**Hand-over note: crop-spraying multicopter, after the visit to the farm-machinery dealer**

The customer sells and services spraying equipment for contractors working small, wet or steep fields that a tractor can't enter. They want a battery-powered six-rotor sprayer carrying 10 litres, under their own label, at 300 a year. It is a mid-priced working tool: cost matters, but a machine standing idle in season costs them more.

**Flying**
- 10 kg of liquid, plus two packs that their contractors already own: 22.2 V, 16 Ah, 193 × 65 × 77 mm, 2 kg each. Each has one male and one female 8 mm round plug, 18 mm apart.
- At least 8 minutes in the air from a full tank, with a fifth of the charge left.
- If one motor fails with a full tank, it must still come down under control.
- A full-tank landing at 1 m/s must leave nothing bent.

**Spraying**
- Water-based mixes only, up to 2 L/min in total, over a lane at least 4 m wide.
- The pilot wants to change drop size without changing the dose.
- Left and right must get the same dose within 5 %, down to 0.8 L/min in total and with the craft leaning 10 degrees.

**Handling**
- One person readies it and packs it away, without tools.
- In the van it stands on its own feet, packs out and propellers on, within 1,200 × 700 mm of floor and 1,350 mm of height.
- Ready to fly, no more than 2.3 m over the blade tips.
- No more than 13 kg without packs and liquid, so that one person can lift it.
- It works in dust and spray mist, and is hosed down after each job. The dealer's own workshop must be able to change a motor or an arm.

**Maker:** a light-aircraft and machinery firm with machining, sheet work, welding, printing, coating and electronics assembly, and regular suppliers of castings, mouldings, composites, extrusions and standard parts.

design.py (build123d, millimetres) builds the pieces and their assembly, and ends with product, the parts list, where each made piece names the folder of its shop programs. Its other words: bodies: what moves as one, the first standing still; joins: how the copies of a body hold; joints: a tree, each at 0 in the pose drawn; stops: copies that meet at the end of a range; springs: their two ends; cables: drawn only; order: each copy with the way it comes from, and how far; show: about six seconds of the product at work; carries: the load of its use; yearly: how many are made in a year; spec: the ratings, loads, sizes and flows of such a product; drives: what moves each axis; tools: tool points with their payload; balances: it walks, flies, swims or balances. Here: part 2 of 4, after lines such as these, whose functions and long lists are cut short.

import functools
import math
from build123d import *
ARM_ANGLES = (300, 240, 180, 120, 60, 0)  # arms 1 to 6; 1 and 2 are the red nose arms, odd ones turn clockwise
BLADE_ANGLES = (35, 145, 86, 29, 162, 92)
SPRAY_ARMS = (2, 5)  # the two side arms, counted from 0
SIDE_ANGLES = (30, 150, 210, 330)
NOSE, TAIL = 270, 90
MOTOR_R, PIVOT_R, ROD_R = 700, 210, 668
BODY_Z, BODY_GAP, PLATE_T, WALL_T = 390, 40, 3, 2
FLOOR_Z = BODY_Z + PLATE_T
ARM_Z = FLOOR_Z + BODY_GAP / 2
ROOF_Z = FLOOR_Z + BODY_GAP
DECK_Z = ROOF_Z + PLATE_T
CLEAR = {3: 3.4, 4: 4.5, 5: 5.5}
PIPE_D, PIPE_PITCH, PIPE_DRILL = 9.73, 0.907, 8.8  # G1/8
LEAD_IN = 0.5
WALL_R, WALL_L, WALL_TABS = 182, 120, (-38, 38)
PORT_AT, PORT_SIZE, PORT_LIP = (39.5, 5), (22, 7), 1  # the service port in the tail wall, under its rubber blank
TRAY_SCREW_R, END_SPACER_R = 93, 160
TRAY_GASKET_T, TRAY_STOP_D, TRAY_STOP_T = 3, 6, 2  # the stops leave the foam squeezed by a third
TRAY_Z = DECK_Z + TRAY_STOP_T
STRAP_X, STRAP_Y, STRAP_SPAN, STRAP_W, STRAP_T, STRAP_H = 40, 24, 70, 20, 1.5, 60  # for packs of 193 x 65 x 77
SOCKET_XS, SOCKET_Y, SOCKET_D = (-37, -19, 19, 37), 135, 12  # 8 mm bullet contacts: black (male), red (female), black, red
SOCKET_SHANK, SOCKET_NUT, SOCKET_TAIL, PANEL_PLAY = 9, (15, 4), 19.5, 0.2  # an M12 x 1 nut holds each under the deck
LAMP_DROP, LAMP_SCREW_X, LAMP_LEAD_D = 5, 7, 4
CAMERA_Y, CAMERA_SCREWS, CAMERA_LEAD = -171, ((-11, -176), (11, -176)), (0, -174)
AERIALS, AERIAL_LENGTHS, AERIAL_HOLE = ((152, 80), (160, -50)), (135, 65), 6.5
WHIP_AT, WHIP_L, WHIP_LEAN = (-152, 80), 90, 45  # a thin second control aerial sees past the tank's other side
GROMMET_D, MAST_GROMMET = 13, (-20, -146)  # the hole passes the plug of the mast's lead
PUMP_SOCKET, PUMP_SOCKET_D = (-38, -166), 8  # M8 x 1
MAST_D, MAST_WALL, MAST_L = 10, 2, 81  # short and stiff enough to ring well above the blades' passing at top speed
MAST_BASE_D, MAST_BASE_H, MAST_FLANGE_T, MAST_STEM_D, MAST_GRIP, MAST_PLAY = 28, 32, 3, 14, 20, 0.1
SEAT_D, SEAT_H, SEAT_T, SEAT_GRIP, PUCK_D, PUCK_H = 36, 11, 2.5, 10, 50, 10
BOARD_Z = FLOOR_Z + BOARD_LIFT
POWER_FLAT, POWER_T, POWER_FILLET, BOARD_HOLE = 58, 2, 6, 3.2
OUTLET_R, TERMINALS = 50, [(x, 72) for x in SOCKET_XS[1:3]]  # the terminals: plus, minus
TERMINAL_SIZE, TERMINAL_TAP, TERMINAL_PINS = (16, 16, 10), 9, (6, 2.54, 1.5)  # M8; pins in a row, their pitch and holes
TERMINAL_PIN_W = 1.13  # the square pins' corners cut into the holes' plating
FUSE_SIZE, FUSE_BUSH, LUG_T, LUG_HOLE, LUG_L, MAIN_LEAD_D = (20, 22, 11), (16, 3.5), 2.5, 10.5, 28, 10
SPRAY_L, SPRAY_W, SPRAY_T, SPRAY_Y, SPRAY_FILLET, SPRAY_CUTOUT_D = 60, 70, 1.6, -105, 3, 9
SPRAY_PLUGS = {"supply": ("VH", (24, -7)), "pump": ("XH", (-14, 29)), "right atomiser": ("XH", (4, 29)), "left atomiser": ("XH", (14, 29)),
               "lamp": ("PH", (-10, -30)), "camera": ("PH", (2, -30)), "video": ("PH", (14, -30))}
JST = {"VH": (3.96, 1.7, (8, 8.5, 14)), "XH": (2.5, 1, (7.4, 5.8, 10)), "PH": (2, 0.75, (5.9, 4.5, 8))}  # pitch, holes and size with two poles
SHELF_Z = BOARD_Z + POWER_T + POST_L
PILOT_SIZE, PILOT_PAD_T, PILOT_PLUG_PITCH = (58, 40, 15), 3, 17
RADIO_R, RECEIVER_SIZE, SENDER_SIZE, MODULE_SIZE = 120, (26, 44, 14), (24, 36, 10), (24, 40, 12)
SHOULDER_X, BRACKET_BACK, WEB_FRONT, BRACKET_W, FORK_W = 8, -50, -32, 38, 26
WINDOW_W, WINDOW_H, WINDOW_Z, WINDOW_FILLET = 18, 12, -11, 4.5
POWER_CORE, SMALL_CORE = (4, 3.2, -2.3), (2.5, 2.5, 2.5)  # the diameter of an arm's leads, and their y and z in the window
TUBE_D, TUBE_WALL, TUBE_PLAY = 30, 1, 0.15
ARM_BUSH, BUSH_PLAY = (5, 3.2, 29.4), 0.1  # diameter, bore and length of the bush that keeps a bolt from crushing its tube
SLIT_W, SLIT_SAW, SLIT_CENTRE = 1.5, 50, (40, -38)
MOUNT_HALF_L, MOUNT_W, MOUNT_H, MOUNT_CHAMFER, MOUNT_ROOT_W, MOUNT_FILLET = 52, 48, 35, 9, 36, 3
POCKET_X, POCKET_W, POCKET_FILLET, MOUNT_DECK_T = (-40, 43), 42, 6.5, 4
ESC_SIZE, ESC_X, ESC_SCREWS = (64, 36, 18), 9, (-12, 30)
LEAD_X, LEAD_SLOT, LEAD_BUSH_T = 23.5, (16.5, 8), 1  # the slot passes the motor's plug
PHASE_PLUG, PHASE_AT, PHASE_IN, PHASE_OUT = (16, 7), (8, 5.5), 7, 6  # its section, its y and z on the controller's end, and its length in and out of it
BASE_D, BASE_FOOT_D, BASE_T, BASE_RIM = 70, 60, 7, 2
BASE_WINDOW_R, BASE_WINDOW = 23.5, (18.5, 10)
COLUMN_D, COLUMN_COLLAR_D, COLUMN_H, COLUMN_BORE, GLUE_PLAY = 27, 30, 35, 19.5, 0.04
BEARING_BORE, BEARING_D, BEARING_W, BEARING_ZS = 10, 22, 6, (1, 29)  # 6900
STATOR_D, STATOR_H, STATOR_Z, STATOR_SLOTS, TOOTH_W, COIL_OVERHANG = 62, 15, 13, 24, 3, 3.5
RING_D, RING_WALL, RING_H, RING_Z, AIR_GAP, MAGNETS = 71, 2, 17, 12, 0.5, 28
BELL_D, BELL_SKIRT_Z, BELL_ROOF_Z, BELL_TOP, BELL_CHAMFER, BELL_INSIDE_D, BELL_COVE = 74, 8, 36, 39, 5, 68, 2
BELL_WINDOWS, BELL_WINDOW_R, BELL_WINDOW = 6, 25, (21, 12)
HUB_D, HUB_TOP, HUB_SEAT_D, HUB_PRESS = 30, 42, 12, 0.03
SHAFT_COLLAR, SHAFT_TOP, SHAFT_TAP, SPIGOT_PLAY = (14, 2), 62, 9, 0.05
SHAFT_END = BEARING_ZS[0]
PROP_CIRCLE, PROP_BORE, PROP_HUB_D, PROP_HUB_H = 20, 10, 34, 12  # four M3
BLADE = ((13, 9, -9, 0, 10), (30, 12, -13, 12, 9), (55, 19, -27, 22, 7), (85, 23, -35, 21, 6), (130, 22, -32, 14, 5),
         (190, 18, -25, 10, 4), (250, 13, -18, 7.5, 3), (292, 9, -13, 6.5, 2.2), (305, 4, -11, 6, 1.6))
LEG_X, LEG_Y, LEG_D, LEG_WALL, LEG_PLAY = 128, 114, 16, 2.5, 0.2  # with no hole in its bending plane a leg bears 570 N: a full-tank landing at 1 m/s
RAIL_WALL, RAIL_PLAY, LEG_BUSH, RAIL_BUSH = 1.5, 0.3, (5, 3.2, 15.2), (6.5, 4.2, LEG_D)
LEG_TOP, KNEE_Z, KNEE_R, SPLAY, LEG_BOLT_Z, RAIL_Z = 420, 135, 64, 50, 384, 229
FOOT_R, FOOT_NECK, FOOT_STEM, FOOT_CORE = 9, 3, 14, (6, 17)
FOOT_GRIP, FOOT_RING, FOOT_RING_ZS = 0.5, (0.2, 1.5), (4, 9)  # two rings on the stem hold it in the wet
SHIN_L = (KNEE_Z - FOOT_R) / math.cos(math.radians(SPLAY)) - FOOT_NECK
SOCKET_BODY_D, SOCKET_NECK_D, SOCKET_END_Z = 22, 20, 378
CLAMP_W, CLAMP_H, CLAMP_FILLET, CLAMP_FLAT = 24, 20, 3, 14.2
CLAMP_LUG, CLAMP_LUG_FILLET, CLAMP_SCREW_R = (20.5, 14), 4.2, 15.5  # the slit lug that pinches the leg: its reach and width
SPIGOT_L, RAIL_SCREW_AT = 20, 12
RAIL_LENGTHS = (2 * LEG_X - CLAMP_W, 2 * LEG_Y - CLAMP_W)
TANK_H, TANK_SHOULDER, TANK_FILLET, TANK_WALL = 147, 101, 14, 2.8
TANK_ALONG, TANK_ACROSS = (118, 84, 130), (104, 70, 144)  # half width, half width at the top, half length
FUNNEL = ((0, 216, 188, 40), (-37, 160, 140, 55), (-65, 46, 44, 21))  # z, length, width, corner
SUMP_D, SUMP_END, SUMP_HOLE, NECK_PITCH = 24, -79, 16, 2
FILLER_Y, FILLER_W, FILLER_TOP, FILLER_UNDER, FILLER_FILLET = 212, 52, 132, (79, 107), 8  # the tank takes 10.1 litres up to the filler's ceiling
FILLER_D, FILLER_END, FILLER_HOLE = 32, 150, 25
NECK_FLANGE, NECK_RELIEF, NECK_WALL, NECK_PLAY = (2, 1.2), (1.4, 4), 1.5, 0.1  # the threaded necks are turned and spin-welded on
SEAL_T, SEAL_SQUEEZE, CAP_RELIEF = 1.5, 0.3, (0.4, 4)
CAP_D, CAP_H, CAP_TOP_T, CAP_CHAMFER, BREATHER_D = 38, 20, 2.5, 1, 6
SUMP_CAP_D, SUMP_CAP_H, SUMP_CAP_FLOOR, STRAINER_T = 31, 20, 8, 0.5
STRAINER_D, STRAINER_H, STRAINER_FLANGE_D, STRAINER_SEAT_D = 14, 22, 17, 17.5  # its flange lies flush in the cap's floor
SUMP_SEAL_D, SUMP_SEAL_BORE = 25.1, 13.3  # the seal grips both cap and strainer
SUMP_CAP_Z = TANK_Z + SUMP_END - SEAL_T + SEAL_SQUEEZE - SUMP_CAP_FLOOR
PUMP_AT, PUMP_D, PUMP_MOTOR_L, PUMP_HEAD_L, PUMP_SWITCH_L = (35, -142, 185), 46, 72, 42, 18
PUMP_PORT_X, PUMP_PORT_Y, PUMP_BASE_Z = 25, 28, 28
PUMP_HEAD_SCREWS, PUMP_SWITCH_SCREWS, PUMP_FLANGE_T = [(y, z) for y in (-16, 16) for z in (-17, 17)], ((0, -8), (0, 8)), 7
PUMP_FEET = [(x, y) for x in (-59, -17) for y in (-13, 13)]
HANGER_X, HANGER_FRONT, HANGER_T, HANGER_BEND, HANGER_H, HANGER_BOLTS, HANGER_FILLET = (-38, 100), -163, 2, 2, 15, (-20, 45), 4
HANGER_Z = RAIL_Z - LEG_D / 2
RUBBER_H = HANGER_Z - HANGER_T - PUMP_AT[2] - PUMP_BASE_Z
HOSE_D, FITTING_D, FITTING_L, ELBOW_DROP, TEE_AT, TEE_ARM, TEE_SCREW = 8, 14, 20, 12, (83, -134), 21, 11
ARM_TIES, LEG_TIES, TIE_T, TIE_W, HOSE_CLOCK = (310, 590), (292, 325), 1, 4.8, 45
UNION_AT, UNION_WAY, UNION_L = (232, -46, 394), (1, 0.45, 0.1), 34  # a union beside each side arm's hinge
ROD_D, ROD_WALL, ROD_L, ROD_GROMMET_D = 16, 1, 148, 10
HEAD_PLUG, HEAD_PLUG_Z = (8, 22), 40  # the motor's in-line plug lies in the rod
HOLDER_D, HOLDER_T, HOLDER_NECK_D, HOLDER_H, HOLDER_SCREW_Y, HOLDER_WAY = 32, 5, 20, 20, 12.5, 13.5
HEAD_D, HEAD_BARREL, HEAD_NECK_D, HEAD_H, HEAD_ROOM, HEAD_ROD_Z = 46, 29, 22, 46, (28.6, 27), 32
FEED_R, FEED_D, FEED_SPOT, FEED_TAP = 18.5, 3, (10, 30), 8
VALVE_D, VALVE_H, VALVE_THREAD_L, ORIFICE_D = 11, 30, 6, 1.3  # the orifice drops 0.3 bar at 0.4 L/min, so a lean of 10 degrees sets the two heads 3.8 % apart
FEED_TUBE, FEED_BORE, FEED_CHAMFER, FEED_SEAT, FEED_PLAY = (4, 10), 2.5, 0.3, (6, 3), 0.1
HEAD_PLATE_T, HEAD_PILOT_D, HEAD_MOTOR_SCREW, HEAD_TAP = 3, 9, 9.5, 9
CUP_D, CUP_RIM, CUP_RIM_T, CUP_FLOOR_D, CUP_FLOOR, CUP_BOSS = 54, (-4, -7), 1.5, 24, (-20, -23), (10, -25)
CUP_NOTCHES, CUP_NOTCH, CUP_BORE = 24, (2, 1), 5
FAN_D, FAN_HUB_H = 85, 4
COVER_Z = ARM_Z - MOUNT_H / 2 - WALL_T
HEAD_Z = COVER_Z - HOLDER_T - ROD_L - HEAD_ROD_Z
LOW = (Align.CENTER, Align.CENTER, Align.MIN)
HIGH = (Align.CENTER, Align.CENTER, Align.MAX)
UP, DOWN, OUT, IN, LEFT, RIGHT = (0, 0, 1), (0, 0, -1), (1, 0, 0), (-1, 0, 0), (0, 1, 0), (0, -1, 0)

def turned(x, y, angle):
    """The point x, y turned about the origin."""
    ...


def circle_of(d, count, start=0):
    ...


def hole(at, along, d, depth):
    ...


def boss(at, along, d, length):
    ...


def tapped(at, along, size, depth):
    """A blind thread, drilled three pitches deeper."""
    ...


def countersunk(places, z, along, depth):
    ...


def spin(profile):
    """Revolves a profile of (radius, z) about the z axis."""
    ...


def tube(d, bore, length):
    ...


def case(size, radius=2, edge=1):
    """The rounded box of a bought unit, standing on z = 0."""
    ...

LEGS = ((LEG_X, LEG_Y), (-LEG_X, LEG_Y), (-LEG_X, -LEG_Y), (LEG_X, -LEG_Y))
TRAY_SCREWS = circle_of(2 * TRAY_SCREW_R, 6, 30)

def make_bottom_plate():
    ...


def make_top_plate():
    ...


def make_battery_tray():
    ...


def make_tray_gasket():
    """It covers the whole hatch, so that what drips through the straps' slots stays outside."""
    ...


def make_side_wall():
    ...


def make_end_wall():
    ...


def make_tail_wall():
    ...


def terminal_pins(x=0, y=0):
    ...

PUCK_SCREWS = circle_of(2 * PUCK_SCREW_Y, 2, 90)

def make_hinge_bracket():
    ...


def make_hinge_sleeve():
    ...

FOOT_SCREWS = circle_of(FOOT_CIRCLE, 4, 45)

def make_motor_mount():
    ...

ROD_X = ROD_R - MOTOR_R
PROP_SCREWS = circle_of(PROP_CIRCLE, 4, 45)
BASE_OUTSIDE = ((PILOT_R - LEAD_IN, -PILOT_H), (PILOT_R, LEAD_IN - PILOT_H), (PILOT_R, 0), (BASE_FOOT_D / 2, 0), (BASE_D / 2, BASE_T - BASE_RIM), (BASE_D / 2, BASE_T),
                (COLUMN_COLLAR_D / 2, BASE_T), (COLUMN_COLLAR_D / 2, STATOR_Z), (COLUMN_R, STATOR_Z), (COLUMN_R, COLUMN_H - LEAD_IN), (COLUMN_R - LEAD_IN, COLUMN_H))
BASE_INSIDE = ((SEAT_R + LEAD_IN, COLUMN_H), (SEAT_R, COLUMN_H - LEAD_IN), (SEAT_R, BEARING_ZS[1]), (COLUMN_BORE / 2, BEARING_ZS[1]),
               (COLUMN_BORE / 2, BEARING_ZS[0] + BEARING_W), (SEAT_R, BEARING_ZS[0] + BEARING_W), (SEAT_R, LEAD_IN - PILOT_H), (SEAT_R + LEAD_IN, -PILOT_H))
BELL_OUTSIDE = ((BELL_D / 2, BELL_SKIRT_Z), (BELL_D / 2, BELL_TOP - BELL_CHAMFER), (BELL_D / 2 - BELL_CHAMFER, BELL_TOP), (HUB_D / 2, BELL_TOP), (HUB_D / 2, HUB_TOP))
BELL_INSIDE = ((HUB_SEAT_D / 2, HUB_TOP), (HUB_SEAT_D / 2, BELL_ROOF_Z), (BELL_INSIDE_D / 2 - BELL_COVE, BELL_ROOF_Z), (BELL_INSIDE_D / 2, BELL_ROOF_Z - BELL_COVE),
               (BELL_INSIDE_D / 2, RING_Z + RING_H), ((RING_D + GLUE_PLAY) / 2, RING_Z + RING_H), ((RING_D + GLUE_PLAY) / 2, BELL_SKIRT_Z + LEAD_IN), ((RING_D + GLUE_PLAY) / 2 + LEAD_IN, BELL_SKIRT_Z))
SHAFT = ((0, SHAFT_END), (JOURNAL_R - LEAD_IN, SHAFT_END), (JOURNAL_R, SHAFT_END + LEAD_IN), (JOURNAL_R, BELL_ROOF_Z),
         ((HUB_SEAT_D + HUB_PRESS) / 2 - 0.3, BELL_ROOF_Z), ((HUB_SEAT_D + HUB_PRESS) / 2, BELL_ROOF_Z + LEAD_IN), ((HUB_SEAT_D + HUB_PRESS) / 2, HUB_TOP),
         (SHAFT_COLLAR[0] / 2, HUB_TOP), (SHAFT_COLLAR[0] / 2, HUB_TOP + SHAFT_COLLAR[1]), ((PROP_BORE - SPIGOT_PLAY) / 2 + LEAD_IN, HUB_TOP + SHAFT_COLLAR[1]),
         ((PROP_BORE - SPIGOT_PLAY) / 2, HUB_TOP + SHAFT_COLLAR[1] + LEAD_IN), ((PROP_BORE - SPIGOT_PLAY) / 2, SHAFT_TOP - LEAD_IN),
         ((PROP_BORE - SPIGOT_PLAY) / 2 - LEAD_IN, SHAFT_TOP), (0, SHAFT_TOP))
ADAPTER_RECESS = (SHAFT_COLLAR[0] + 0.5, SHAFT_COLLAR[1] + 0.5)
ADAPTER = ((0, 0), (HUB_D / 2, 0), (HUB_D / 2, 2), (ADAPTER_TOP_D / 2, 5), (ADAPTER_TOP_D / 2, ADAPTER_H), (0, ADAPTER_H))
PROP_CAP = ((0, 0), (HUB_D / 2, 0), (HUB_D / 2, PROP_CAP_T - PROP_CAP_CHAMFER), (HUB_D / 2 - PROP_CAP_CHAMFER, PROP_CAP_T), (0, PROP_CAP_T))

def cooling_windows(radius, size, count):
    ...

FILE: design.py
def make_motor_base():
    with BuildPart() as part:
        spin(BASE_OUTSIDE + BASE_INSIDE)
        extrude(cooling_windows(BASE_WINDOW_R, BASE_WINDOW, 4), BASE_T, mode=Mode.SUBTRACT)
        for x, y in FOOT_SCREWS:
            hole((x, y, 0), UP, 4, BASE_T)
    return part.part


def make_motor_bell():
    with BuildPart() as part:
        spin(BELL_OUTSIDE + BELL_INSIDE)
        extrude(Pos(Z=BELL_ROOF_Z) * cooling_windows(BELL_WINDOW_R, BELL_WINDOW, BELL_WINDOWS), BELL_TOP - BELL_ROOF_Z, mode=Mode.SUBTRACT)
        for x, y in PROP_SCREWS:
            hole((x, y, HUB_TOP), DOWN, 3, HUB_TOP - BELL_ROOF_Z)
    return part.part


def make_motor_shaft():
    with BuildPart() as part:
        spin(SHAFT)
        tapped((0, 0, SHAFT_END), UP, 4, SHAFT_TAP)
    return part.part


def make_propeller_adapter():
    with BuildPart() as part:
        spin(ADAPTER)
        Hole(PROP_BORE / 2)
        hole((0, 0, 0), UP, *ADAPTER_RECESS)
        with Locations(*PROP_SCREWS):
            Hole(CLEAR[3] / 2)
    return part.part


def make_propeller_cap():
    with BuildPart() as part:
        spin(PROP_CAP)
        with Locations(*PROP_SCREWS):
            Hole(CLEAR[3] / 2)
    return part.part


def make_stator():
    yoke_r, coil_r, shoe = COLUMN_D / 2 + 4, 23, 1.5
    with BuildPart() as part:
        with BuildSketch():
            Circle(STATOR_D / 2)
            Circle(STATOR_D / 2 - shoe, mode=Mode.SUBTRACT)
            with PolarLocations(STATOR_D / 2, STATOR_SLOTS, 180 / STATOR_SLOTS):
                Rectangle(4 * shoe, shoe, mode=Mode.SUBTRACT)
            with PolarLocations(coil_r, STATOR_SLOTS):
                Rectangle(14, TOOTH_W)
            Circle(yoke_r)
            Circle(COLUMN_D / 2, mode=Mode.SUBTRACT)
        extrude(amount=STATOR_H)
        with Locations((0, 0, STATOR_H / 2)), PolarLocations(coil_r, STATOR_SLOTS):
            Box(9, 4.6, STATOR_H + 2 * COIL_OVERHANG)
    return part.part


def make_magnet_ring():
    with BuildPart() as part:
        with BuildSketch():
            Circle(RING_D / 2)
            Circle(RING_D / 2 - RING_WALL, mode=Mode.SUBTRACT)
            with PolarLocations(STATOR_D / 2 + AIR_GAP, MAGNETS):
                Rectangle(3.5, 5.6, align=(Align.MIN, Align.CENTER))
        extrude(amount=RING_H)
    return part.part


def blade(rows, hand):
    """One blade along x; hand 1 leads with its +y edge."""
    sections = []
    for r, lead, trail, pitch, thick in rows:
        place = lambda u, v: (r, *(w * s for w, s in zip(turned(lead + u * (trail - lead), v * thick, pitch), (hand, 1))))
        skin = [(1, 0.04), (0.7, 0.34), (0.35, 0.5), (0.1, 0.33), (0, 0), (0.1, -0.27), (0.35, -0.36), (0.7, -0.24), (1, -0.1)]
        points = [place(u, v) for u, v in skin]
        sections.append(Wire([Edge.make_spline(points, parameters=list(range(len(points)))), Edge.make_line(points[-1], points[0])]))
    return Solid.make_loft(sections)


def propeller(rows, hand, hub_d, hub_h, bore, screws=()):
    with BuildPart() as part:
        Cylinder(hub_d / 2, hub_h, align=LOW)
        with Locations(Pos(Z=hub_h / 2), Location((0, 0, hub_h / 2), 180)):
            add(blade(rows, hand))
        Hole(bore / 2)
        for x, y in screws:
            hole((x, y, 0), UP, 3.2, hub_h)
    return part.part


def make_propeller_cw():
    return propeller(BLADE, -1, PROP_HUB_D, PROP_HUB_H, PROP_BORE, PROP_SCREWS)


def make_propeller_ccw():
    return propeller(BLADE, 1, PROP_HUB_D, PROP_HUB_H, PROP_BORE, PROP_SCREWS)


def phase_section(play=0):
    """The motor's plug is round at one side only, so that it fits one way."""
    with BuildSketch(Plane.YZ) as section:
        Rectangle(PHASE_PLUG[0] + play, PHASE_PLUG[1] + play)
        fillet(section.vertices().group_by(Axis.X)[0], 3.4)
        chamfer(section.vertices().group_by(Axis.X)[-1], 2)
    return section.sketch


def make_speed_controller():
    with BuildPart() as part:
        add(case(ESC_SIZE))
        with Locations((-12, 0, ESC_SIZE[2])), GridLocations(0, 5, 1, 6):
            Box(32, 2.5, 4, align=HIGH, mode=Mode.SUBTRACT)
        for x in ESC_SCREWS:
            hole((x - ESC_X, 0, 0), UP, 3, 6)
        extrude(Pos(-ESC_SIZE[0] / 2, *PHASE_AT) * phase_section(-0.04), PHASE_IN, dir=OUT, mode=Mode.SUBTRACT)
    return part.part


def make_phase_plug():
    with BuildPart() as part:
        extrude(phase_section(), PHASE_IN, dir=OUT)
        extrude(phase_section(), PHASE_OUT, dir=IN)
    return part.part


# ---- Landing gear
KNEE_RUN = KNEE_R * math.tan(math.radians(SPLAY / 2))
THIGH_L = LEG_TOP - KNEE_Z - KNEE_RUN
LEG_HOLE_D, LEG_HOLE_DOWN = LEG_BUSH[0] + BUSH_PLAY, LEG_TOP - LEG_BOLT_Z


def make_leg():
    knee, (reach, drop) = KNEE_Z - LEG_TOP, turned(0, -SHIN_L, SPLAY)
    with BuildPart() as part:
        with BuildLine(Plane.XZ) as path:
            FilletPolyline((0, 0), (0, knee), (reach, knee + drop), radius=KNEE_R)
        with BuildSketch():
            Circle(LEG_D / 2)
            Circle(LEG_D / 2 - LEG_WALL, mode=Mode.SUBTRACT)
        sweep(path=path.line)
        hole((0, LEG_D / 2, -LEG_HOLE_DOWN), RIGHT, LEG_HOLE_D, LEG_D)  # on the neutral axis
    return part.part


def make_leg_bush():
    return tube(*LEG_BUSH)


def make_foot():
    stem, (proud, slope) = LEG_D / 2 - LEG_WALL + FOOT_GRIP / 2, FOOT_RING
    rings = [corner for z in FOOT_RING_ZS[::-1] for corner in ((stem, z + slope), (stem + proud, z), (stem, z - slope / 2))]
    with BuildPart() as part:
        with BuildSketch(Plane.XZ):
            with BuildLine():
                rim = Polyline((0, -FOOT_NECK - FOOT_R), (0, FOOT_STEM), (stem - 1, FOOT_STEM), (stem, FOOT_STEM - 2), *rings, (stem, 0), (FOOT_R, 0), (FOOT_R, -FOOT_NECK))
                RadiusArc(rim @ 1, rim @ 0, FOOT_R)
            make_face()
        revolve(axis=Axis.Z)
        with Locations((0, 0, FOOT_STEM)):
            Cone(FOOT_CORE[0] / 2 - LEAD_IN, FOOT_CORE[0] / 2, FOOT_CORE[1], align=HIGH, mode=Mode.SUBTRACT)
    return part.part


SOCKET_L, SOCKET_NECK_L, SOCKET_DEPTH = ROOF_Z - SOCKET_END_Z, FLOOR_Z - SOCKET_END_Z, LEG_TOP - SOCKET_END_Z
SOCKET_NECK_R, LEG_BORE_R = (SOCKET_NECK_D - LEG_PLAY / 2) / 2, (LEG_D + LEG_PLAY) / 2
LEG_SOCKET = ((SOCKET_NECK_R - LEAD_IN, 0), (SOCKET_NECK_R, LEAD_IN), (SOCKET_NECK_R, SOCKET_NECK_L), (SOCKET_BODY_D / 2, SOCKET_NECK_L),
              (SOCKET_BODY_D / 2, SOCKET_L - LEAD_IN), (SOCKET_BODY_D / 2 - LEAD_IN, SOCKET_L))
LEG_BORE = ((LEG_BORE_R, SOCKET_DEPTH), (LEG_BORE_R, LEAD_IN), (LEG_BORE_R + LEAD_IN, 0))


def make_leg_socket():
    with BuildPart() as part:
        spin((*LEG_SOCKET, (0, SOCKET_L), (0, SOCKET_DEPTH), *LEG_BORE))
        Hole(4 / 2)
        hole((SOCKET_NECK_D / 2, 0, LEG_BOLT_Z - SOCKET_END_Z), IN, CLEAR[3], SOCKET_NECK_D)
    return part.part


def clamp_outline():
    with BuildSketch() as outline:
        RectangleRounded(CLAMP_W, CLAMP_W, CLAMP_FILLET)
        with PolarLocations(CLAMP_FLAT, 1, 225):
            Rectangle(CLAMP_W, CLAMP_W, align=(Align.MIN, Align.CENTER), mode=Mode.SUBTRACT)
        with Locations(Rot(Z=45)):
            RectangleRounded(*CLAMP_LUG, 1, align=(Align.MIN, Align.CENTER))
        roots = [v for v in outline.vertices() if abs(max(v.X, v.Y) - CLAMP_W / 2) < 0.01 and 0 < min(v.X, v.Y) < CLAMP_W / 4]
        fillet(roots, CLAMP_LUG_FILLET)
    return outline.sketch


SPIGOT_D = LEG_D - 2 * RAIL_WALL - RAIL_PLAY
RAIL_SCREWS = ((-CLAMP_W / 2 - RAIL_SCREW_AT, 0), (0, -CLAMP_W / 2 - RAIL_SCREW_AT))


def make_corner_clamp():
    screw_at, ahead, behind = (*turned(CLAMP_SCREW_R, 0, 45), 0), (*turned(0, 1, 45), 0), (*turned(0, -1, 45), 0)
    with BuildPart() as part:
        for way in (IN, RIGHT):
            boss((0, 0, 0), way, SPIGOT_D, CLAMP_W / 2 + SPIGOT_L)
        chamfer(part.edges().group_by(Axis.X)[0] + part.edges().group_by(Axis.Y)[0], LEAD_IN)
        extrude(clamp_outline(), CLAMP_H / 2, both=True)
        Hole(LEG_BORE_R)
        with Locations(Rot(Z=45)):
            Box(CLAMP_W, SLIT_W, CLAMP_H, align=(Align.MIN, Align.CENTER, Align.CENTER), mode=Mode.SUBTRACT)
        hole(screw_at, ahead, CLEAR[4], CLAMP_LUG[1])
        hole(screw_at, behind, 4, CLAMP_LUG[1])
        with Locations(*RAIL_SCREWS):
            Hole(3 / 2)
    return part.part


def rail(length, bolts=()):
    with BuildPart() as part:
        with BuildSketch(Plane.YZ):
            Circle(LEG_D / 2)
            Circle(LEG_D / 2 - RAIL_WALL, mode=Mode.SUBTRACT)
        extrude(amount=length / 2, both=True)
        for side in (-1, 1):
            hole((side * (length / 2 - RAIL_SCREW_AT), 0, 0), DOWN, CLEAR[3], LEG_D)
        for x in bolts:
            hole((x, LEG_D / 2, 0), RIGHT, RAIL_BUSH[0] + BUSH_PLAY, LEG_D)
    return part.part


def make_front_rail():
    return rail(RAIL_LENGTHS[0], HANGER_BOLTS)


def make_rear_rail():
    return rail(RAIL_LENGTHS[0])


def make_side_rail():
    return rail(RAIL_LENGTHS[1])


def make_rail_bush():
    return tube(*RAIL_BUSH)


# ---- Tank
FILLER_NECK, SUMP_NECK = (FILLER_D, FILLER_HOLE, FILLER_END - FILLER_TOP), (SUMP_D, SUMP_HOLE, FUNNEL[-1][0] - SUMP_END)
TANK_HOLES = (((0, FILLER_Y, FILLER_TOP), DOWN, FILLER_HOLE + 2 * NECK_WALL), ((0, 0, FUNNEL[-1][0]), UP, SUMP_HOLE + 2 * NECK_WALL))


def tank_lobe(plane, half, top, length):
    with BuildPart() as part:
        with BuildSketch(plane):
            Polygon((-half, 0), (half, 0), (half, TANK_SHOULDER), (top, TANK_H), (-top, TANK_H), (-half, TANK_SHOULDER), align=None)
        extrude(amount=length, both=True)
        fillet(part.edges(), TANK_FILLET)
    return part.part


def filler_boss():
    root, tip = TANK_ALONG[2] - 2 * TANK_FILLET, FILLER_Y + FILLER_W / 2
    with BuildPart() as part:
        with BuildSketch(Plane.YZ):
            Polygon((root, FILLER_UNDER[0]), (tip + 1, FILLER_UNDER[1]), (tip + 1, FILLER_TOP), (root, FILLER_TOP), align=None)
        extrude(amount=FILLER_W, both=True)
        with BuildSketch():
            with Locations((0, FILLER_Y / 2)):
                SlotCenterToCenter(FILLER_Y, FILLER_W, rotation=90)
        extrude(amount=TANK_H, mode=Mode.INTERSECT)
        fillet([e for e in part.edges() if e.center().Y > root + 1 and e.bounding_box().size.Y > 1], FILLER_FILLET)
    return part.part


@functools.cache
def tank_outside():
    """Two crossed lobes leave a recess for each leg; the funnel drains to the sump."""
    with BuildPart() as part:
        add(tank_lobe(Plane.XZ, *TANK_ALONG))
        add(tank_lobe(Plane.YZ, *TANK_ACROSS))
        for z, length, width, corner in FUNNEL:
            with BuildSketch(Plane.XY.offset(z)):
                RectangleRounded(length, width, corner)
        loft()
        add(filler_boss())
    return part.part


@functools.cache
def tank_inside():
    return offset(tank_outside(), -TANK_WALL)


def make_tank():
    outside, inside = tank_outside(), tank_inside()
    with BuildPart() as part:
        add(outside)
        add(inside, mode=Mode.SUBTRACT)
        for at, along, d in TANK_HOLES:
            hole(at, along, d, 2 * TANK_WALL)
    return part.part


def neck_outside(thread, bore, height):
    """From the sealing face down: thread, relief, the flange that is welded to the tank, and a spigot that centres it."""
    crest, root, flange, spigot = thread / 2, thread / 2 - NECK_RELIEF[0], thread / 2 + NECK_FLANGE[0], bore / 2 + NECK_WALL - NECK_PLAY
    return ((crest - CAP_CHAMFER, height), (crest, height - CAP_CHAMFER), (crest, NECK_FLANGE[1] + NECK_RELIEF[1]), (root, NECK_FLANGE[1] + NECK_RELIEF[1]),
            (root, NECK_FLANGE[1]), (flange, NECK_FLANGE[1]), (flange, 0), (spigot, 0), (spigot, LEAD_IN - TANK_WALL), (spigot - LEAD_IN, -TANK_WALL))


def neck(thread, bore, height):
    with BuildPart() as part:
        spin((*neck_outside(thread, bore, height), (bore / 2, -TANK_WALL), (bore / 2, height)))
    return part.part


def make_filler_neck():
    return neck(*FILLER_NECK)


def make_sump_neck():
    return neck(*SUMP_NECK)


def screw_cap(d, height, floor, thread):
    """A knurled cap, its closed end on z = 0, with a relief that keeps the seal."""
    with BuildPart() as part:
        Cylinder(d / 2, height, align=LOW)
        chamfer(part.edges().filter_by(GeomType.CIRCLE), CAP_CHAMFER)
        hole((0, 0, floor), UP, thread, height)
        hole((0, 0, floor), UP, thread + CAP_RELIEF[0], CAP_RELIEF[1])
    return part.part


def make_filler_cap():
    with BuildPart() as part:
        add(screw_cap(CAP_D, CAP_H, CAP_TOP_T, FILLER_D))
        Hole(BREATHER_D / 2)
    return part.part


def make_breather():
    """A rubber valve that snaps into the cap: air passes both ways, liquid doesn't slop out."""
    r = BREATHER_D / 2
    with BuildPart() as part:
        spin(((0, -0.6), (r + 1, -0.6), (r + 1.5, 0), (r, 0), (r, CAP_TOP_T), (r + 1, CAP_TOP_T), (r - 1, CAP_TOP_T + 2), (0.5, CAP_TOP_T + 6), (0, CAP_TOP_T + 6)))
        hole((0, 0, -0.6), UP, r, CAP_TOP_T + 2.6)
    return part.part


def make_sump_cap():
    with BuildPart() as part:
        add(screw_cap(SUMP_CAP_D, SUMP_CAP_H, SUMP_CAP_FLOOR, SUMP_D))
        Hole(PIPE_D / 2)
        hole((0, 0, SUMP_CAP_FLOOR), DOWN, STRAINER_SEAT_D, STRAINER_T)
    return part.part


def make_filler_seal():
    return tube(FILLER_D, FILLER_HOLE, SEAL_T)


def make_sump_seal():
    return tube(SUMP_SEAL_D, SUMP_SEAL_BORE, SEAL_T)


def make_strainer():
    with BuildPart() as part:
        Cylinder(STRAINER_FLANGE_D / 2, STRAINER_T, align=LOW)
        Cylinder(STRAINER_D / 2, STRAINER_H, align=LOW)
        hole((0, 0, 0), UP, STRAINER_D - 2 * STRAINER_T, STRAINER_H - STRAINER_T)
        with Locations((0, 0, 3)), PolarLocations(STRAINER_D / 2, 6):
            Box(4, 5, STRAINER_H - 5, align=LOW, mode=Mode.SUBTRACT)  # the mesh lies in these windows
    return part.part


# ---- Pump
HANGER_BACK = LEG_D / 2 - LEG_Y
TEE_SCREWS = [(TEE_AT[0] + side * TEE_SCREW, TEE_AT[1] - TEE_SCREW) for side in (-1, 1)]
PUMP_SCREWS = [(PUMP_AT[0] + x, PUMP_AT[1] + y) for x, y in PUMP_FEET]


def make_pump_hanger():
    """An angle that lies under and behind the front rail; z = 0 is the rail's underside."""
    with BuildPart() as part:
        with BuildSketch(Plane.YZ.offset(HANGER_X[0])) as section:
            Polygon((HANGER_FRONT, -HANGER_T), (HANGER_BACK + HANGER_T, -HANGER_T), (HANGER_BACK + HANGER_T, HANGER_H), (HANGER_BACK, HANGER_H), (HANGER_BACK, 0), (HANGER_FRONT, 0), align=None)
            fillet([v for v in section.vertices() if (v.X, v.Y) == (HANGER_BACK, 0)], HANGER_BEND)
            fillet([v for v in section.vertices() if (v.X, v.Y) == (HANGER_BACK + HANGER_T, -HANGER_T)], HANGER_BEND + HANGER_T)
        extrude(amount=HANGER_X[1] - HANGER_X[0])
        fillet(part.edges().filter_by(Axis.Z).group_by(Axis.Y)[0] + part.edges().filter_by(Axis.Y).group_by(Axis.Z)[-1], HANGER_FILLET)
        for x, y in (*PUMP_SCREWS, *TEE_SCREWS):
            hole((x, y, 0), DOWN, CLEAR[3], HANGER_T)
        for x in HANGER_BOLTS:
            hole((x, HANGER_BACK, LEG_D / 2), LEFT, CLEAR[4], HANGER_T)
    return part.part


def pump_section():
    with BuildSketch(Plane.YZ) as section:
        RectangleRounded(PUMP_D + 1, PUMP_D + 1, 7)
    return section.sketch


def make_pump_motor():
    with BuildPart() as part:
        boss((0, 0, 0), IN, PUMP_D, PUMP_MOTOR_L)
        fillet(part.edges().sort_by(Axis.X)[0], 5)
        with Locations((-38, 0, PUMP_BASE_Z)):
            Box(56, 38, 6, align=HIGH)
            Box(30, 16, 10, align=HIGH)
        extrude(pump_section(), PUMP_FLANGE_T, dir=IN)
        for y, z in PUMP_HEAD_SCREWS:
            hole((0, y, z), IN, 3, PUMP_FLANGE_T)
        hole((-6, 0, 0), IN, 31, 56)
        hole((0, 0, 0), IN, 6.1, PUMP_MOTOR_L - 4)
        for x, y in PUMP_FEET:
            hole((x, y, PUMP_BASE_Z), DOWN, 3, 6)
    return part.part


def make_pump_rotor():
    with BuildPart() as part:
        boss((12, 0, 0), IN, 6, PUMP_MOTOR_L + 8)
        boss((-6.2, 0, 0), IN, 30, 55.6)
        boss((3, 0, 1.5), OUT, 16, 7)  # the eccentric that works the diaphragm
    return part.part


def make_pump_head():
    with BuildPart() as part:
        extrude(pump_section(), PUMP_HEAD_L, dir=OUT)
        for y, z in PUMP_HEAD_SCREWS:
            hole((0, y, z), OUT, CLEAR[3], PUMP_HEAD_L)
            hole((PUMP_HEAD_L, y, z), IN, 6, PUMP_FLANGE_T)
        for y, z in PUMP_SWITCH_SCREWS:
            hole((PUMP_HEAD_L, y, z), IN, 3, 8)
        boss((PUMP_PORT_X, PUMP_PORT_Y, 0), RIGHT, 18, 2 * PUMP_PORT_Y)
        hole((0, 0, 0), OUT, 24, 14)
        hole((PUMP_PORT_X, PUMP_PORT_Y, 0), RIGHT, 6, 2 * PUMP_PORT_Y)
        for side in (-1, 1):
            hole((PUMP_PORT_X, side * PUMP_PORT_Y, 0), (0, -side, 0), PIPE_D, 9)
    return part.part


def make_pump_switch():
    with BuildPart() as part:
        add(case((32, 25, PUMP_SWITCH_L), 8, 2))
        for y, z in PUMP_SWITCH_SCREWS:
            hole((z, y, 0), UP, CLEAR[3], PUMP_SWITCH_L)
            hole((z, y, PUMP_SWITCH_L), DOWN, 6, 4)
    return part.part


def make_rubber_mount():
    with BuildPart() as part:
        Cylinder(5, RUBBER_H, align=LOW)
        boss((0, 0, 0), DOWN, 3, 5)
        hole((0, 0, RUBBER_H), DOWN, 3, 5)
    return part.part


def push_in(at, along, length):
    """A push-in socket for 8 mm hose, with its release collar."""
    mouth = Vector(at) + Vector(along) * length
    boss(at, along, FITTING_D, length - 3)
    boss(at, along, FITTING_D - 4, length)
    boss(mouth, -Vector(along), FITTING_D - 1, 1.5)
    hole(mouth, -Vector(along), HOSE_D, 12)


def make_straight_fitting():
    with BuildPart() as part:
        with BuildSketch():
            RegularPolygon(FITTING_D / 2 + 0.5, 6, major_radius=False)
        extrude(amount=5)
        push_in((0, 0, 0), UP, FITTING_L)
        boss((0, 0, 0), DOWN, PIPE_D, 7)
        Hole(3)
    return part.part


def make_elbow_fitting():
    with BuildPart() as part:
        with BuildSketch():
            RegularPolygon(FITTING_D / 2 + 0.5, 6, major_radius=False)
        extrude(amount=-4)
        boss((0, 0, 7), DOWN, PIPE_D, ELBOW_DROP + 7)
        push_in((-8, 0, -ELBOW_DROP), OUT, FITTING_L + 12)
        hole((0, 0, 7), DOWN, 6, ELBOW_DROP + 9)
        hole((-2, 0, -ELBOW_DROP), OUT, 5.5, FITTING_L)
    return part.part


def make_tee_fitting():
    with BuildPart() as part:
        with Locations((0, -TEE_SCREW / 2, 0)):
            Box(2 * TEE_SCREW, TEE_SCREW, 4)
        for side in (-1, 1):
            boss((side * TEE_SCREW, -TEE_SCREW, FITTING_D / 2), DOWN, 7, FITTING_D)
            hole((side * TEE_SCREW, -TEE_SCREW, FITTING_D / 2), DOWN, 3.2, FITTING_D)
            push_in((0, 0, 0), (side, 0, 0), TEE_ARM)
        push_in((0, -3, 0), RIGHT, TEE_ARM - 3)
        hole((-TEE_ARM, 0, 0), OUT, 6, 2 * TEE_ARM)
        hole((0, 0, 0), RIGHT, 5.5, TEE_ARM)
    return part.part


def make_hose_union():
    with BuildPart() as part:
        for way in (UP, DOWN):
            push_in((0, 0, 0), way, UNION_L / 2)
        Hole(3)
    return part.part


def hose_tie(d):
    """A cable tie round a tube on the z axis and the hose that lies on its +x side."""
    apart, big, small = (d + HOSE_D) / 2 + 0.2, d / 2, HOSE_D / 2 + 0.2
    touch = math.degrees(math.acos((big - small) / apart))
    with BuildPart() as part:
        with BuildSketch():
            for grow, mode in ((TIE_T, Mode.ADD), (0, Mode.SUBTRACT)):
                (a, b), (c, e) = turned(big + grow, 0, touch), turned(small + grow, 0, touch)
                Circle(big + grow, mode=mode)
                Polygon((a, b), (a, -b), (apart + c, -e), (apart + c, e), align=None, mode=mode)
                with Locations((apart, 0)):
                    Circle(small + grow, mode=mode)
            with Locations((apart + small + 2.5, 0)):
                Rectangle(4, 5)
        extrude(amount=TIE_W / 2, both=True)
    return part.part


def make_arm_tie():
    return hose_tie(TUBE_D)


def make_leg_tie():
    return hose_tie(LEG_D)


# ---- Spray head
ROD_BORE_R = (ROD_D + LEG_PLAY) / 2
HOLDER_OUTSIDE = ((HOLDER_NECK_D / 2 - LEAD_IN, -HOLDER_H), (HOLDER_NECK_D / 2, LEAD_IN - HOLDER_H), (HOLDER_NECK_D / 2, -HOLDER_T), (HOLDER_D / 2, -HOLDER_T), (HOLDER_D / 2, 0))
HOLDER_INSIDE = ((HOLDER_WAY / 2, 0), (HOLDER_WAY / 2, -HOLDER_T), (ROD_BORE_R, -HOLDER_T), (ROD_BORE_R, LEAD_IN - HOLDER_H), (ROD_BORE_R + LEAD_IN, -HOLDER_H))
HEAD_OUTSIDE = ((HEAD_D / 2, 0), (HEAD_D / 2, HEAD_BARREL), (HEAD_NECK_D / 2, HEAD_BARREL + (HEAD_D - HEAD_NECK_D) / 2), (HEAD_NECK_D / 2, HEAD_H))
HEAD_INSIDE = ((ROD_BORE_R + LEAD_IN, HEAD_H), (ROD_BORE_R, HEAD_H - LEAD_IN), (ROD_BORE_R, HEAD_ROD_Z), (HOLDER_WAY / 2, HEAD_ROD_Z),
               (HOLDER_WAY / 2, HEAD_ROOM[1]), (HEAD_ROOM[0] / 2, HEAD_ROOM[1]), (HEAD_ROOM[0] / 2, 0))
CUP_OUTSIDE = ((CUP_BOSS[0] / 2, CUP_BOSS[1]), (CUP_BOSS[0] / 2, CUP_FLOOR[1]), (CUP_FLOOR_D / 2, CUP_FLOOR[1]), (CUP_D / 2, CUP_RIM[1]), (CUP_D / 2, CUP_RIM[0]))
CUP_INSIDE = ((CUP_D / 2 - CUP_RIM_T, CUP_RIM[0]), (CUP_D / 2 - CUP_RIM_T, CUP_RIM[1] + 1), (CUP_FLOOR_D / 2, CUP_FLOOR[0]))
FEED_HEAD_R, FEED_HEAD_Z = (FEED_SEAT[0] - FEED_PLAY) / 2, FEED_PLAY - FEED_SEAT[1]
FEED_OUTSIDE = ((FEED_TUBE[0] / 2 - FEED_CHAMFER, -FEED_TUBE[1]), (FEED_TUBE[0] / 2, FEED_CHAMFER - FEED_TUBE[1]), (FEED_TUBE[0] / 2, FEED_HEAD_Z),
                (FEED_HEAD_R, FEED_HEAD_Z), (FEED_HEAD_R, 0))
HEAD_SCREWS = circle_of(2 * FEED_R, 3)
HEAD_MOTOR_SCREWS = circle_of(2 * HEAD_MOTOR_SCREW, 2, 90)


def make_rod_holder():
    with BuildPart() as part:
        spin(HOLDER_OUTSIDE + HOLDER_INSIDE)
        for side in (-1, 1):
            hole((0, side * HOLDER_SCREW_Y, 0), DOWN, 3, HOLDER_T)
    return part.part


def make_drop_rod():
    return tube(ROD_D, ROD_D - 2 * ROD_WALL, ROD_L)


def make_head_housing():
    with BuildPart() as part:
        spin(HEAD_OUTSIDE + HEAD_INSIDE)
        hole((-FEED_R, 0, FEED_SPOT[1]), UP, FEED_SPOT[0], HEAD_H)
        tapped((-FEED_R, 0, FEED_SPOT[1]), DOWN, 5, FEED_TAP)
        hole((-FEED_R, 0, 0), UP, FEED_D, HEAD_H)
        hole((-FEED_R, 0, 0), UP, *FEED_SEAT)
        for x, y in HEAD_SCREWS:
            tapped((x, y, 0), UP, 3, HEAD_TAP)
    return part.part


def make_feed_tube():
    """Its head is sealed into the housing with retaining compound, and the plate keeps it there."""
    with BuildPart() as part:
        spin((*FEED_OUTSIDE, (FEED_BORE / 2, 0), (FEED_BORE / 2, -FEED_TUBE[1])))
    return part.part


def make_head_plate():
    with BuildPart() as part:
        Cylinder(HEAD_D / 2, HEAD_PLATE_T, align=LOW)
        Hole(HEAD_PILOT_D / 2)
        hole((-FEED_R, 0, 0), UP, CLEAR[4], HEAD_PLATE_T)
        countersunk((*HEAD_SCREWS, *HEAD_MOTOR_SCREWS), 0, UP, HEAD_PLATE_T)
    return part.part


def make_atomiser_cup():
    with BuildPart() as part:
        spin((*CUP_OUTSIDE, *CUP_INSIDE, (0, CUP_FLOOR[0]), (0, CUP_BOSS[1])))
        Hole(CUP_BORE / 2)
        with Locations((0, 0, CUP_RIM[0])), PolarLocations(CUP_D / 2, CUP_NOTCHES):
            Box(4 * CUP_RIM_T, *CUP_NOTCH, align=HIGH, mode=Mode.SUBTRACT)
    return part.part


def make_atomiser_motor():
    with BuildPart() as part:
        Cylinder(14, 24, align=LOW)
        boss((0, 0, 0), DOWN, HEAD_PILOT_D - 0.2, 2)
        hole((0, 0, -2), UP, 7.1, 24)
        hole((0, 0, 7), UP, 21, 13)
        for x, y in HEAD_MOTOR_SCREWS:
            hole((x, y, 0), UP, 3, 6)
    return part.part

def make_atomiser_rotor():
    with BuildPart() as part:
        boss((0, 0, CUP_FLOOR[0]), UP, 7, 22 - CUP_FLOOR[0])
        boss((0, 0, 7.2), UP, 20, 12.6)
        boss((0, 0, CUP_FLOOR[0]), DOWN, 5, 16)
    return part.part


def make_atomiser_fan():
    rows = ((4, 2.5, -2.5, 0, 3), (14, 4, -5, 15, 1.8), (28, 4.5, -5.5, 11, 1.4), (FAN_D / 2, 2, -3, 8, 1))
    return propeller(rows, 1, 11, FAN_HUB_H, 5.1)


def make_drip_valve():
    """A union nut holds the hose on its nipple."""
    r = VALVE_D / 2
    with BuildPart() as part:
        with BuildSketch():
            RegularPolygon(4, 6, major_radius=False)
        extrude(amount=10)
        spin(((0, 10), (r, 10), (r, 19), (r - 1, 19), (r - 1, 21), (r, 21), (r, VALVE_H - 1), (r - 1, VALVE_H), (0, VALVE_H)))
        boss((0, 0, 0), DOWN, 5, VALVE_THREAD_L)
        Hole(ORIFICE_D / 2)
        hole((0, 0, 0), DOWN, FEED_D, VALVE_THREAD_L)
        hole((0, 0, 2), UP, FEED_D, VALVE_H)
        hole((0, 0, VALVE_H), DOWN, HOSE_D, 8)
    return part.part


def make_atomiser_plug():
    with BuildPart() as part:
        Cylinder(HEAD_PLUG[0] / 2, HEAD_PLUG[1], align=LOW)
        chamfer(part.edges().filter_by(GeomType.CIRCLE), 1)
    return part.part


# ---- Bought electrics and fittings
def battery_socket(male):
    """z = 0 is the deck; the lead is soldered into the cross hole of its tail."""
    r, tail, end = SOCKET_D / 2, MAIN_LEAD_D / 2, -SOCKET_TAIL - MAIN_LEAD_D / 2
    with BuildPart() as part:
        spin(((0, end), (tail, end), (tail, -SOCKET_SHANK), (r, -SOCKET_SHANK), (r, 0), (7, 0), (7, 20), (6, 22), (0, 22)))
        hole((0, 0, 22), DOWN, 11 if male else 8, 18)
        if male:
            boss((0, 0, 4), UP, 8, 15)
        hole((0, tail, -SOCKET_TAIL), RIGHT, 7, 2 * tail)
    return part.part


def make_black_socket():
    return battery_socket(male=True)


def make_red_socket():
    return battery_socket(male=False)


def make_socket_nut():
    with BuildPart() as part:
        with BuildSketch():
            RegularPolygon(SOCKET_NUT[0] / 2, 6, major_radius=False, rotation=30)
        extrude(amount=SOCKET_NUT[1])
        Hole(SOCKET_D / 2)
    return part.part


def make_main_fuse():
    with BuildPart() as part:
        add(case(FUSE_SIZE))
        Hole(LUG_HOLE / 2)
    return part.part


def make_fuse_bush():
    """Keeps the screw off the lug, so that the current passes through the fuse."""
    with BuildPart() as part:
        Cylinder(FUSE_BUSH[0] / 2, FUSE_BUSH[1], align=LOW)
        boss((0, 0, 0), DOWN, LUG_HOLE - PANEL_PLAY, LUG_T + FUSE_SIZE[2] - 1)
        Hole(8.4 / 2)
    return part.part


def make_main_lug():
    """Its palm lies on z = 0, and its barrel points to +y."""
    with BuildPart() as part:
        with BuildSketch():
            Circle(9)
            Rectangle(MAIN_LEAD_D, 15, align=(Align.CENTER, Align.MIN))
        extrude(amount=LUG_T)
        boss((0, 13, MAIN_LEAD_D / 2), LEFT, MAIN_LEAD_D - 0.2, LUG_L - 13)
        hole((0, LUG_L, MAIN_LEAD_D / 2), RIGHT, 7, 12)
        hole((0, 0, 0), UP, LUG_HOLE, LUG_T)
    return part.part


def make_pump_socket():
    """z = 0 is the body's underside; the plug screws on below the hexagon."""
    with BuildPart() as part:
        with BuildSketch():
            RegularPolygon(5.5, 6, major_radius=False)
        extrude(amount=-3)
        boss((0, 0, 10), DOWN, PUMP_SOCKET_D, 19)
    return part.part


def make_pump_plug():
    with BuildPart() as part:
        boss((0, 0, -3), DOWN, 11, 17)
        boss((0, 0, -15), IN, 8, 20)
        hole((0, 0, -3), DOWN, PUMP_SOCKET_D, 7)
    return part.part


def make_battery_strap():
    """An empty loop through two slots of the tray; z = 0 is the roof of its channel."""
    with BuildPart() as part:
        with BuildSketch(Plane.XZ) as loop:
            Rectangle(STRAP_SPAN - STRAP_T, STRAP_H, align=(Align.CENTER, Align.MIN))
            fillet(loop.vertices().group_by(Axis.Y)[-1], STRAP_SPAN / 2 - 2)
            inside = loop.sketch
            offset(amount=STRAP_T)
            add(inside, mode=Mode.SUBTRACT)
        extrude(amount=STRAP_W / 2, both=True)
        with Locations((STRAP_SPAN / 2 + 2, 0, 20)):
            Box(5, STRAP_W + 5, 16)  # the buckle
    return part.part


def make_satellite_puck():
    with BuildPart() as part:
        Cylinder(PUCK_D / 2, PUCK_H, align=LOW)
        fillet(part.edges().sort_by(Axis.Z)[-1], 6)
        chamfer(part.edges().sort_by(Axis.Z)[0], 2)
        for x, y in PUCK_SCREWS:
            hole((x, y, 0), UP, 3, 6)
    return part.part


def lamp(size):
    with BuildPart() as part:
        add(case(size))
        for side in (-1, 1):
            hole((side * LAMP_SCREW_X, 0, 0), UP, 3, size[2] - 1)
    return part.part


def make_nose_lamp():
    return lamp((38, 13, 6))


def make_status_lamp():
    with BuildPart() as part:
        add(lamp((22, 22, 7)))
        boss((0, 0, 7), UP, 6, 1)
    return part.part


def make_camera():
    with BuildPart() as part:
        with BuildSketch():
            RectangleRounded(32, 24, 2)
        extrude(amount=-38)
        boss((0, -12, -23), RIGHT, 15, 7)
        hole((0, -19, -23), LEFT, 11, 1.5)
        for x, y in CAMERA_SCREWS:
            hole((x, y - CAMERA_Y, 0), DOWN, 3, 7)
    return part.part


def aerial(length):
    with BuildPart() as part:
        spin(((0, -length), (2, -length), (2.5, 2 - length), (4.5, -40), (5, -38), (5, 0), (3, 0), (3, 9), (0, 9)))
    return part.part


def make_control_aerial():
    return aerial(AERIAL_LENGTHS[0])


def make_video_aerial():
    return aerial(AERIAL_LENGTHS[1])


def make_whip_aerial():
    """Its knuckle is set to lean toward +x."""
    with BuildPart() as part:
        spin(((0, -8), (3, -8), (4.5, -5), (4.5, 0), (3, 0), (3, 9), (0, 9)))
        x, z = turned(0, -1, WHIP_LEAN)
        boss((0, 0, -5), (x, 0, z), 2, WHIP_L)
    return part.part


def make_flight_controller():
    with BuildPart() as part:
        add(case(PILOT_SIZE, 3, 1.5))
        with Locations((0, 0, 7)), GridLocations(PILOT_SIZE[0], 11, 2, 3):
            Box(5, 8, 4)  # the keyed plugs of the six motor leads
        with Locations((0, 0, 7)), GridLocations(PILOT_PLUG_PITCH, PILOT_SIZE[1], 3, 2):
            Box(12, 5, 4)  # power module, mast and spray board; a spare, status lamp and receiver
    return part.part


def make_damping_pad():
    return case((PILOT_SIZE[0] - 6, PILOT_SIZE[1] - 6, PILOT_PAD_T), 3, 0.2)


def make_receiver():
    return case(RECEIVER_SIZE)


def make_video_sender():
    return case(SENDER_SIZE)


def make_power_module():
    return case(MODULE_SIZE)


def keyed(width, height):
    """The section of an XT60 plug: two corners are cut, so that it fits one way only."""
    with BuildSketch(Plane.YZ) as section:
        with Locations((0, 4.1)):
            Rectangle(width, height)
        chamfer(section.vertices().group_by(Axis.X)[0], 2)
    return section.sketch


def make_arm_socket():
    with BuildPart() as part:
        extrude(Pos(-2) * keyed(15.6, 8.2), 10, dir=OUT)
        extrude(keyed(13.6, 6.2), 15, dir=OUT)
    return part.part


def make_arm_plug():
    with BuildPart() as part:
        extrude(Pos(8) * keyed(15.6, 8.2), 16, dir=OUT)
        extrude(keyed(13.56, 6.16), 15.5, dir=OUT, mode=Mode.SUBTRACT)
    return part.part


def make_main_terminal():
    with BuildPart() as part:
        Box(*TERMINAL_SIZE, align=LOW)
        hole((0, 0, TERMINAL_SIZE[2]), DOWN, 8, TERMINAL_TAP)
        with Locations(*terminal_pins()):
            Box(TERMINAL_PIN_W, TERMINAL_PIN_W, POWER_T + 1, align=HIGH)
    return part.part


def header(length, width, height):
    with BuildPart() as part:
        Box(length, width, height - 4, align=LOW)
        Box(length - 1, width - 3, height, align=LOW)
        with Locations((0, width / 2 - 1, 0)):
            Box(length / 2, 2, height - 1, align=LOW)  # the latch that keys it
    return part.part


def make_power_plug():
    return header(*JST["VH"][2])


def make_motor_plug():
    return header(*JST["XH"][2])


def make_small_plug():
    return header(*JST["PH"][2])


def make_signal_plug():
    return header(17.5, 6, 10)


def grommet(d, bore, panel, lip=1.5, below=1.5):
    r, flange = d / 2, d / 2 + lip
    with BuildPart() as part:
        spin(((bore / 2, -below), (flange, -below), (flange, 0), (r, 0), (r, panel), (flange, panel), (flange, panel + lip), (bore / 2, panel + lip)))
    return part.part


def make_grommet():
    return grommet(GROMMET_D, 3, PLATE_T)


def make_rod_grommet():
    """Its sleeve lines the holder's bore."""
    return grommet(ROD_GROMMET_D, SMALL_CORE[0], WALL_T, below=HOLDER_T)


def make_lead_grommet():
    """Lines the slot in a mount's deck; its sleeve lines a window of the motor's base."""
    length, width = LEAD_SLOT
    with BuildPart() as part:
        for z, height, grow in ((-MOUNT_DECK_T - 1, 1, 0.75), (-MOUNT_DECK_T, MOUNT_DECK_T, 0), (0, BASE_T + 0.5, 0.75)):
            with BuildSketch(Plane.XY.offset(z)):
                SlotOverall(length + 2 * grow, width + 2 * grow, rotation=90)
                SlotOverall(length - 2 * LEAD_BUSH_T, width - 2 * LEAD_BUSH_T, rotation=90, mode=Mode.SUBTRACT)
            extrude(amount=height)
    return part.part


def make_port_blank():
    length, width = PORT_SIZE
    with BuildPart() as part:
        for z, height, grow in ((-PORT_LIP, PORT_LIP, PORT_LIP), (0, WALL_T, 0), (WALL_T, PORT_LIP, PORT_LIP)):
            with BuildSketch(Plane.XY.offset(z)):
                SlotOverall(length + 2 * grow, width + 2 * grow)
            extrude(amount=height)
    return part.part


# ---- Standard parts
CAP_HEADS, BUTTON_HEADS, KEYS = {3: (5.5, 3)}, {3: (5.7, 1.65), 4: (7.6, 2.2), 8: (14, 4.4)}, {3: 2, 4: 2.5, 6: 3, 8: 5}
NUTS = {3: (5.5, 2.4, 4), 4: (7, 3.2, 5), 5: (8, 4.7, 6.2), 6: (10, 3.2, 3.2), 8: (13, 4, 4)}


@functools.cache
def screw(head, size, length):
    r = size / 2
    if head == "cap":
        d, top = CAP_HEADS[size]
        profile = [(r, 0), (d / 2, 0), (d / 2, top - 0.3), (d / 2 - 0.3, top)]
    elif head == "button":
        d, top = BUTTON_HEADS[size]
        profile = [(r, 0), (d / 2, 0), (d / 2, 0.15 * top), (0.4 * d, 0.65 * top), (0.24 * d, top)]
    elif head == "flush":
        top, profile = 0, [(r, -0.62 * size), (1.12 * size, 0)]
    else:
        top, profile = 0, [(r, 0)]
    with BuildPart() as part:
        spin([(0, -length), (r - 0.3, -length), (r, 0.3 - length), *profile, (0, top)])
        with BuildSketch(Plane.XY.offset(top)):
            RegularPolygon((KEYS[size] if head != "set" else size / 2) / 2, 6, major_radius=False)
        extrude(amount=-0.4 * size, mode=Mode.SUBTRACT)
    return part.part


@functools.cache
def nut(size):
    flats, hexagon, height = NUTS[size]
    with BuildPart() as part:
        with BuildSketch():
            RegularPolygon(flats / 2, 6, major_radius=False)
        extrude(amount=hexagon)
        Cylinder(0.45 * flats, height, align=LOW)
        Hole(size / 2)
    return part.part


def make_bearing_inner():
    return tube(13.8, BEARING_BORE, BEARING_W)


def make_bearing_outer():
    return tube(BEARING_D, 14.3, BEARING_W)


def facing(at, way, across=None):
    """The place of a piece whose z axis points along way."""
    return Plane(at, x_dir=across, z_dir=way).location


# ---- Places
ARMS = [Rot(Z=a) * Pos(Z=ARM_Z) for a in ARM_ANGLES]
HINGES = [arm * Pos(PIVOT_R) for arm in ARMS]
MOUNTS = [arm * Pos(MOTOR_R) for arm in ARMS]
COVERS = [mount * Pos(Z=COVER_Z - ARM_Z) for mount in MOUNTS]
MOTORS = [mount * Pos(Z=MOUNT_H / 2) for mount in MOUNTS]
ROTORS = [motor * Rot(Z=b - a) for motor, a, b in zip(MOTORS, ARM_ANGLES, BLADE_ANGLES)]
HOLDERS = [COVERS[k] * Pos(ROD_X) for k in SPRAY_ARMS]
HEADS = [holder * Pos(Z=HEAD_Z - COVER_Z) for holder in HOLDERS]
CORNERS = [Pos(x, y) * Rot(Z=90 * k) for k, (x, y) in enumerate(LEGS)]
DIAGONALS = [corner * Rot(Z=45) for corner in CORNERS]
WALLS = {a: Rot(Z=a) * facing((WALL_R - WALL_T / 2, 0, ARM_Z), OUT, LEFT) for a in (*SIDE_ANGLES, NOSE, TAIL)}
END_WALLS = [WALLS[NOSE], WALLS[TAIL] * Rot(Z=180)]
*RADIOS, MODULE = [Rot(Z=a) * Pos(RADIO_R, 0, FLOOR_Z) for a in (30, 330, 210)]
SOCKETS, TERMINAL_TOP = [Pos(x, SOCKET_Y, DECK_Z) for x in SOCKET_XS], BOARD_Z + POWER_T + TERMINAL_SIZE[2]
FUSE = Pos(*TERMINALS[0], TERMINAL_TOP)
LUGS = [FUSE * Pos(Z=FUSE_SIZE[2] + LUG_T) * Rot(Y=180), Pos(*TERMINALS[1], TERMINAL_TOP)]
WINDOWS = [hinge * facing((BRACKET_BACK, 0, WINDOW_Z), OUT, LEFT) for hinge in HINGES]
PHASE_PLUGS = [cover * Pos(ESC_X - ESC_SIZE[0] / 2, PHASE_AT[0], WALL_T + PHASE_AT[1]) for cover in COVERS]
UNIONS = [facing((side * UNION_AT[0], *UNION_AT[1:]), (side * UNION_WAY[0], *UNION_WAY[1:])) for side in (-1, 1)]
OUTLETS = [Rot(Z=a) * Pos(OUTLET_R, 0, BOARD_Z + POWER_T) for a in ARM_ANGLES]
PUMP, SPRAY_BOARD, PILOT = Pos(PUMP_AT), Pos(0, SPRAY_Y, BOARD_Z), Pos(Z=SHELF_Z + WALL_T + PILOT_PAD_T)
TEE, ELBOW, MAST = Pos(*TEE_AT, HANGER_Z + FITTING_D / 2), Pos(Z=SUMP_CAP_Z), Pos(0, -END_SPACER_R, DECK_Z)
MAST_TOP = MAST_BASE_H - MAST_GRIP + MAST_L
SEAT = MAST * Pos(Z=MAST_TOP - SEAT_GRIP)
PUCK = SEAT * Pos(Z=SEAT_H)
HOSE_WAYS = [(0, side * math.sin(math.radians(HOSE_CLOCK)), -math.cos(math.radians(HOSE_CLOCK))) for side in (1, -1)]

if __name__ == "__main__":
    bracket, sleeve, mount = make_hinge_bracket(), make_hinge_sleeve(), make_motor_mount()

    def each(piece, places):
        return [place * piece for place in places]

    def at(frames, *places):
        return [frame * place for frame in frames for place in places]

    def from_above(points, z):
        return [Pos(x, y, z) for x, y in points]

    def from_below(points, z):
        return [facing((x, y, z), DOWN) for x, y in points]

    def spray_plugs(kind):
        return [SPRAY_BOARD * Pos(*place, SPRAY_T) for its_kind, place in SPRAY_PLUGS.values() if its_kind == kind]

    assembly = Compound(children=[
        Pos(Z=BODY_Z) * make_bottom_plate(),  # Bottom plate-1
        Pos(Z=ROOF_Z) * make_top_plate(),  # Top plate-1
        Pos(Z=TRAY_Z - TRAY_GASKET_T) * make_tray_gasket(),  # Tray gasket-1
        *each(tube(TRAY_STOP_D, 3.2, TRAY_STOP_T), from_above(TRAY_SCREWS, DECK_Z)),  # Tray stop
        Pos(Z=TRAY_Z) * make_battery_tray(),  # Battery tray-1
        *each(make_side_wall(), [WALLS[a] for a in SIDE_ANGLES]),  # Side wall
        END_WALLS[0] * make_end_wall(),  # End wall-1
        END_WALLS[1] * make_tail_wall(),  # Tail wall-1
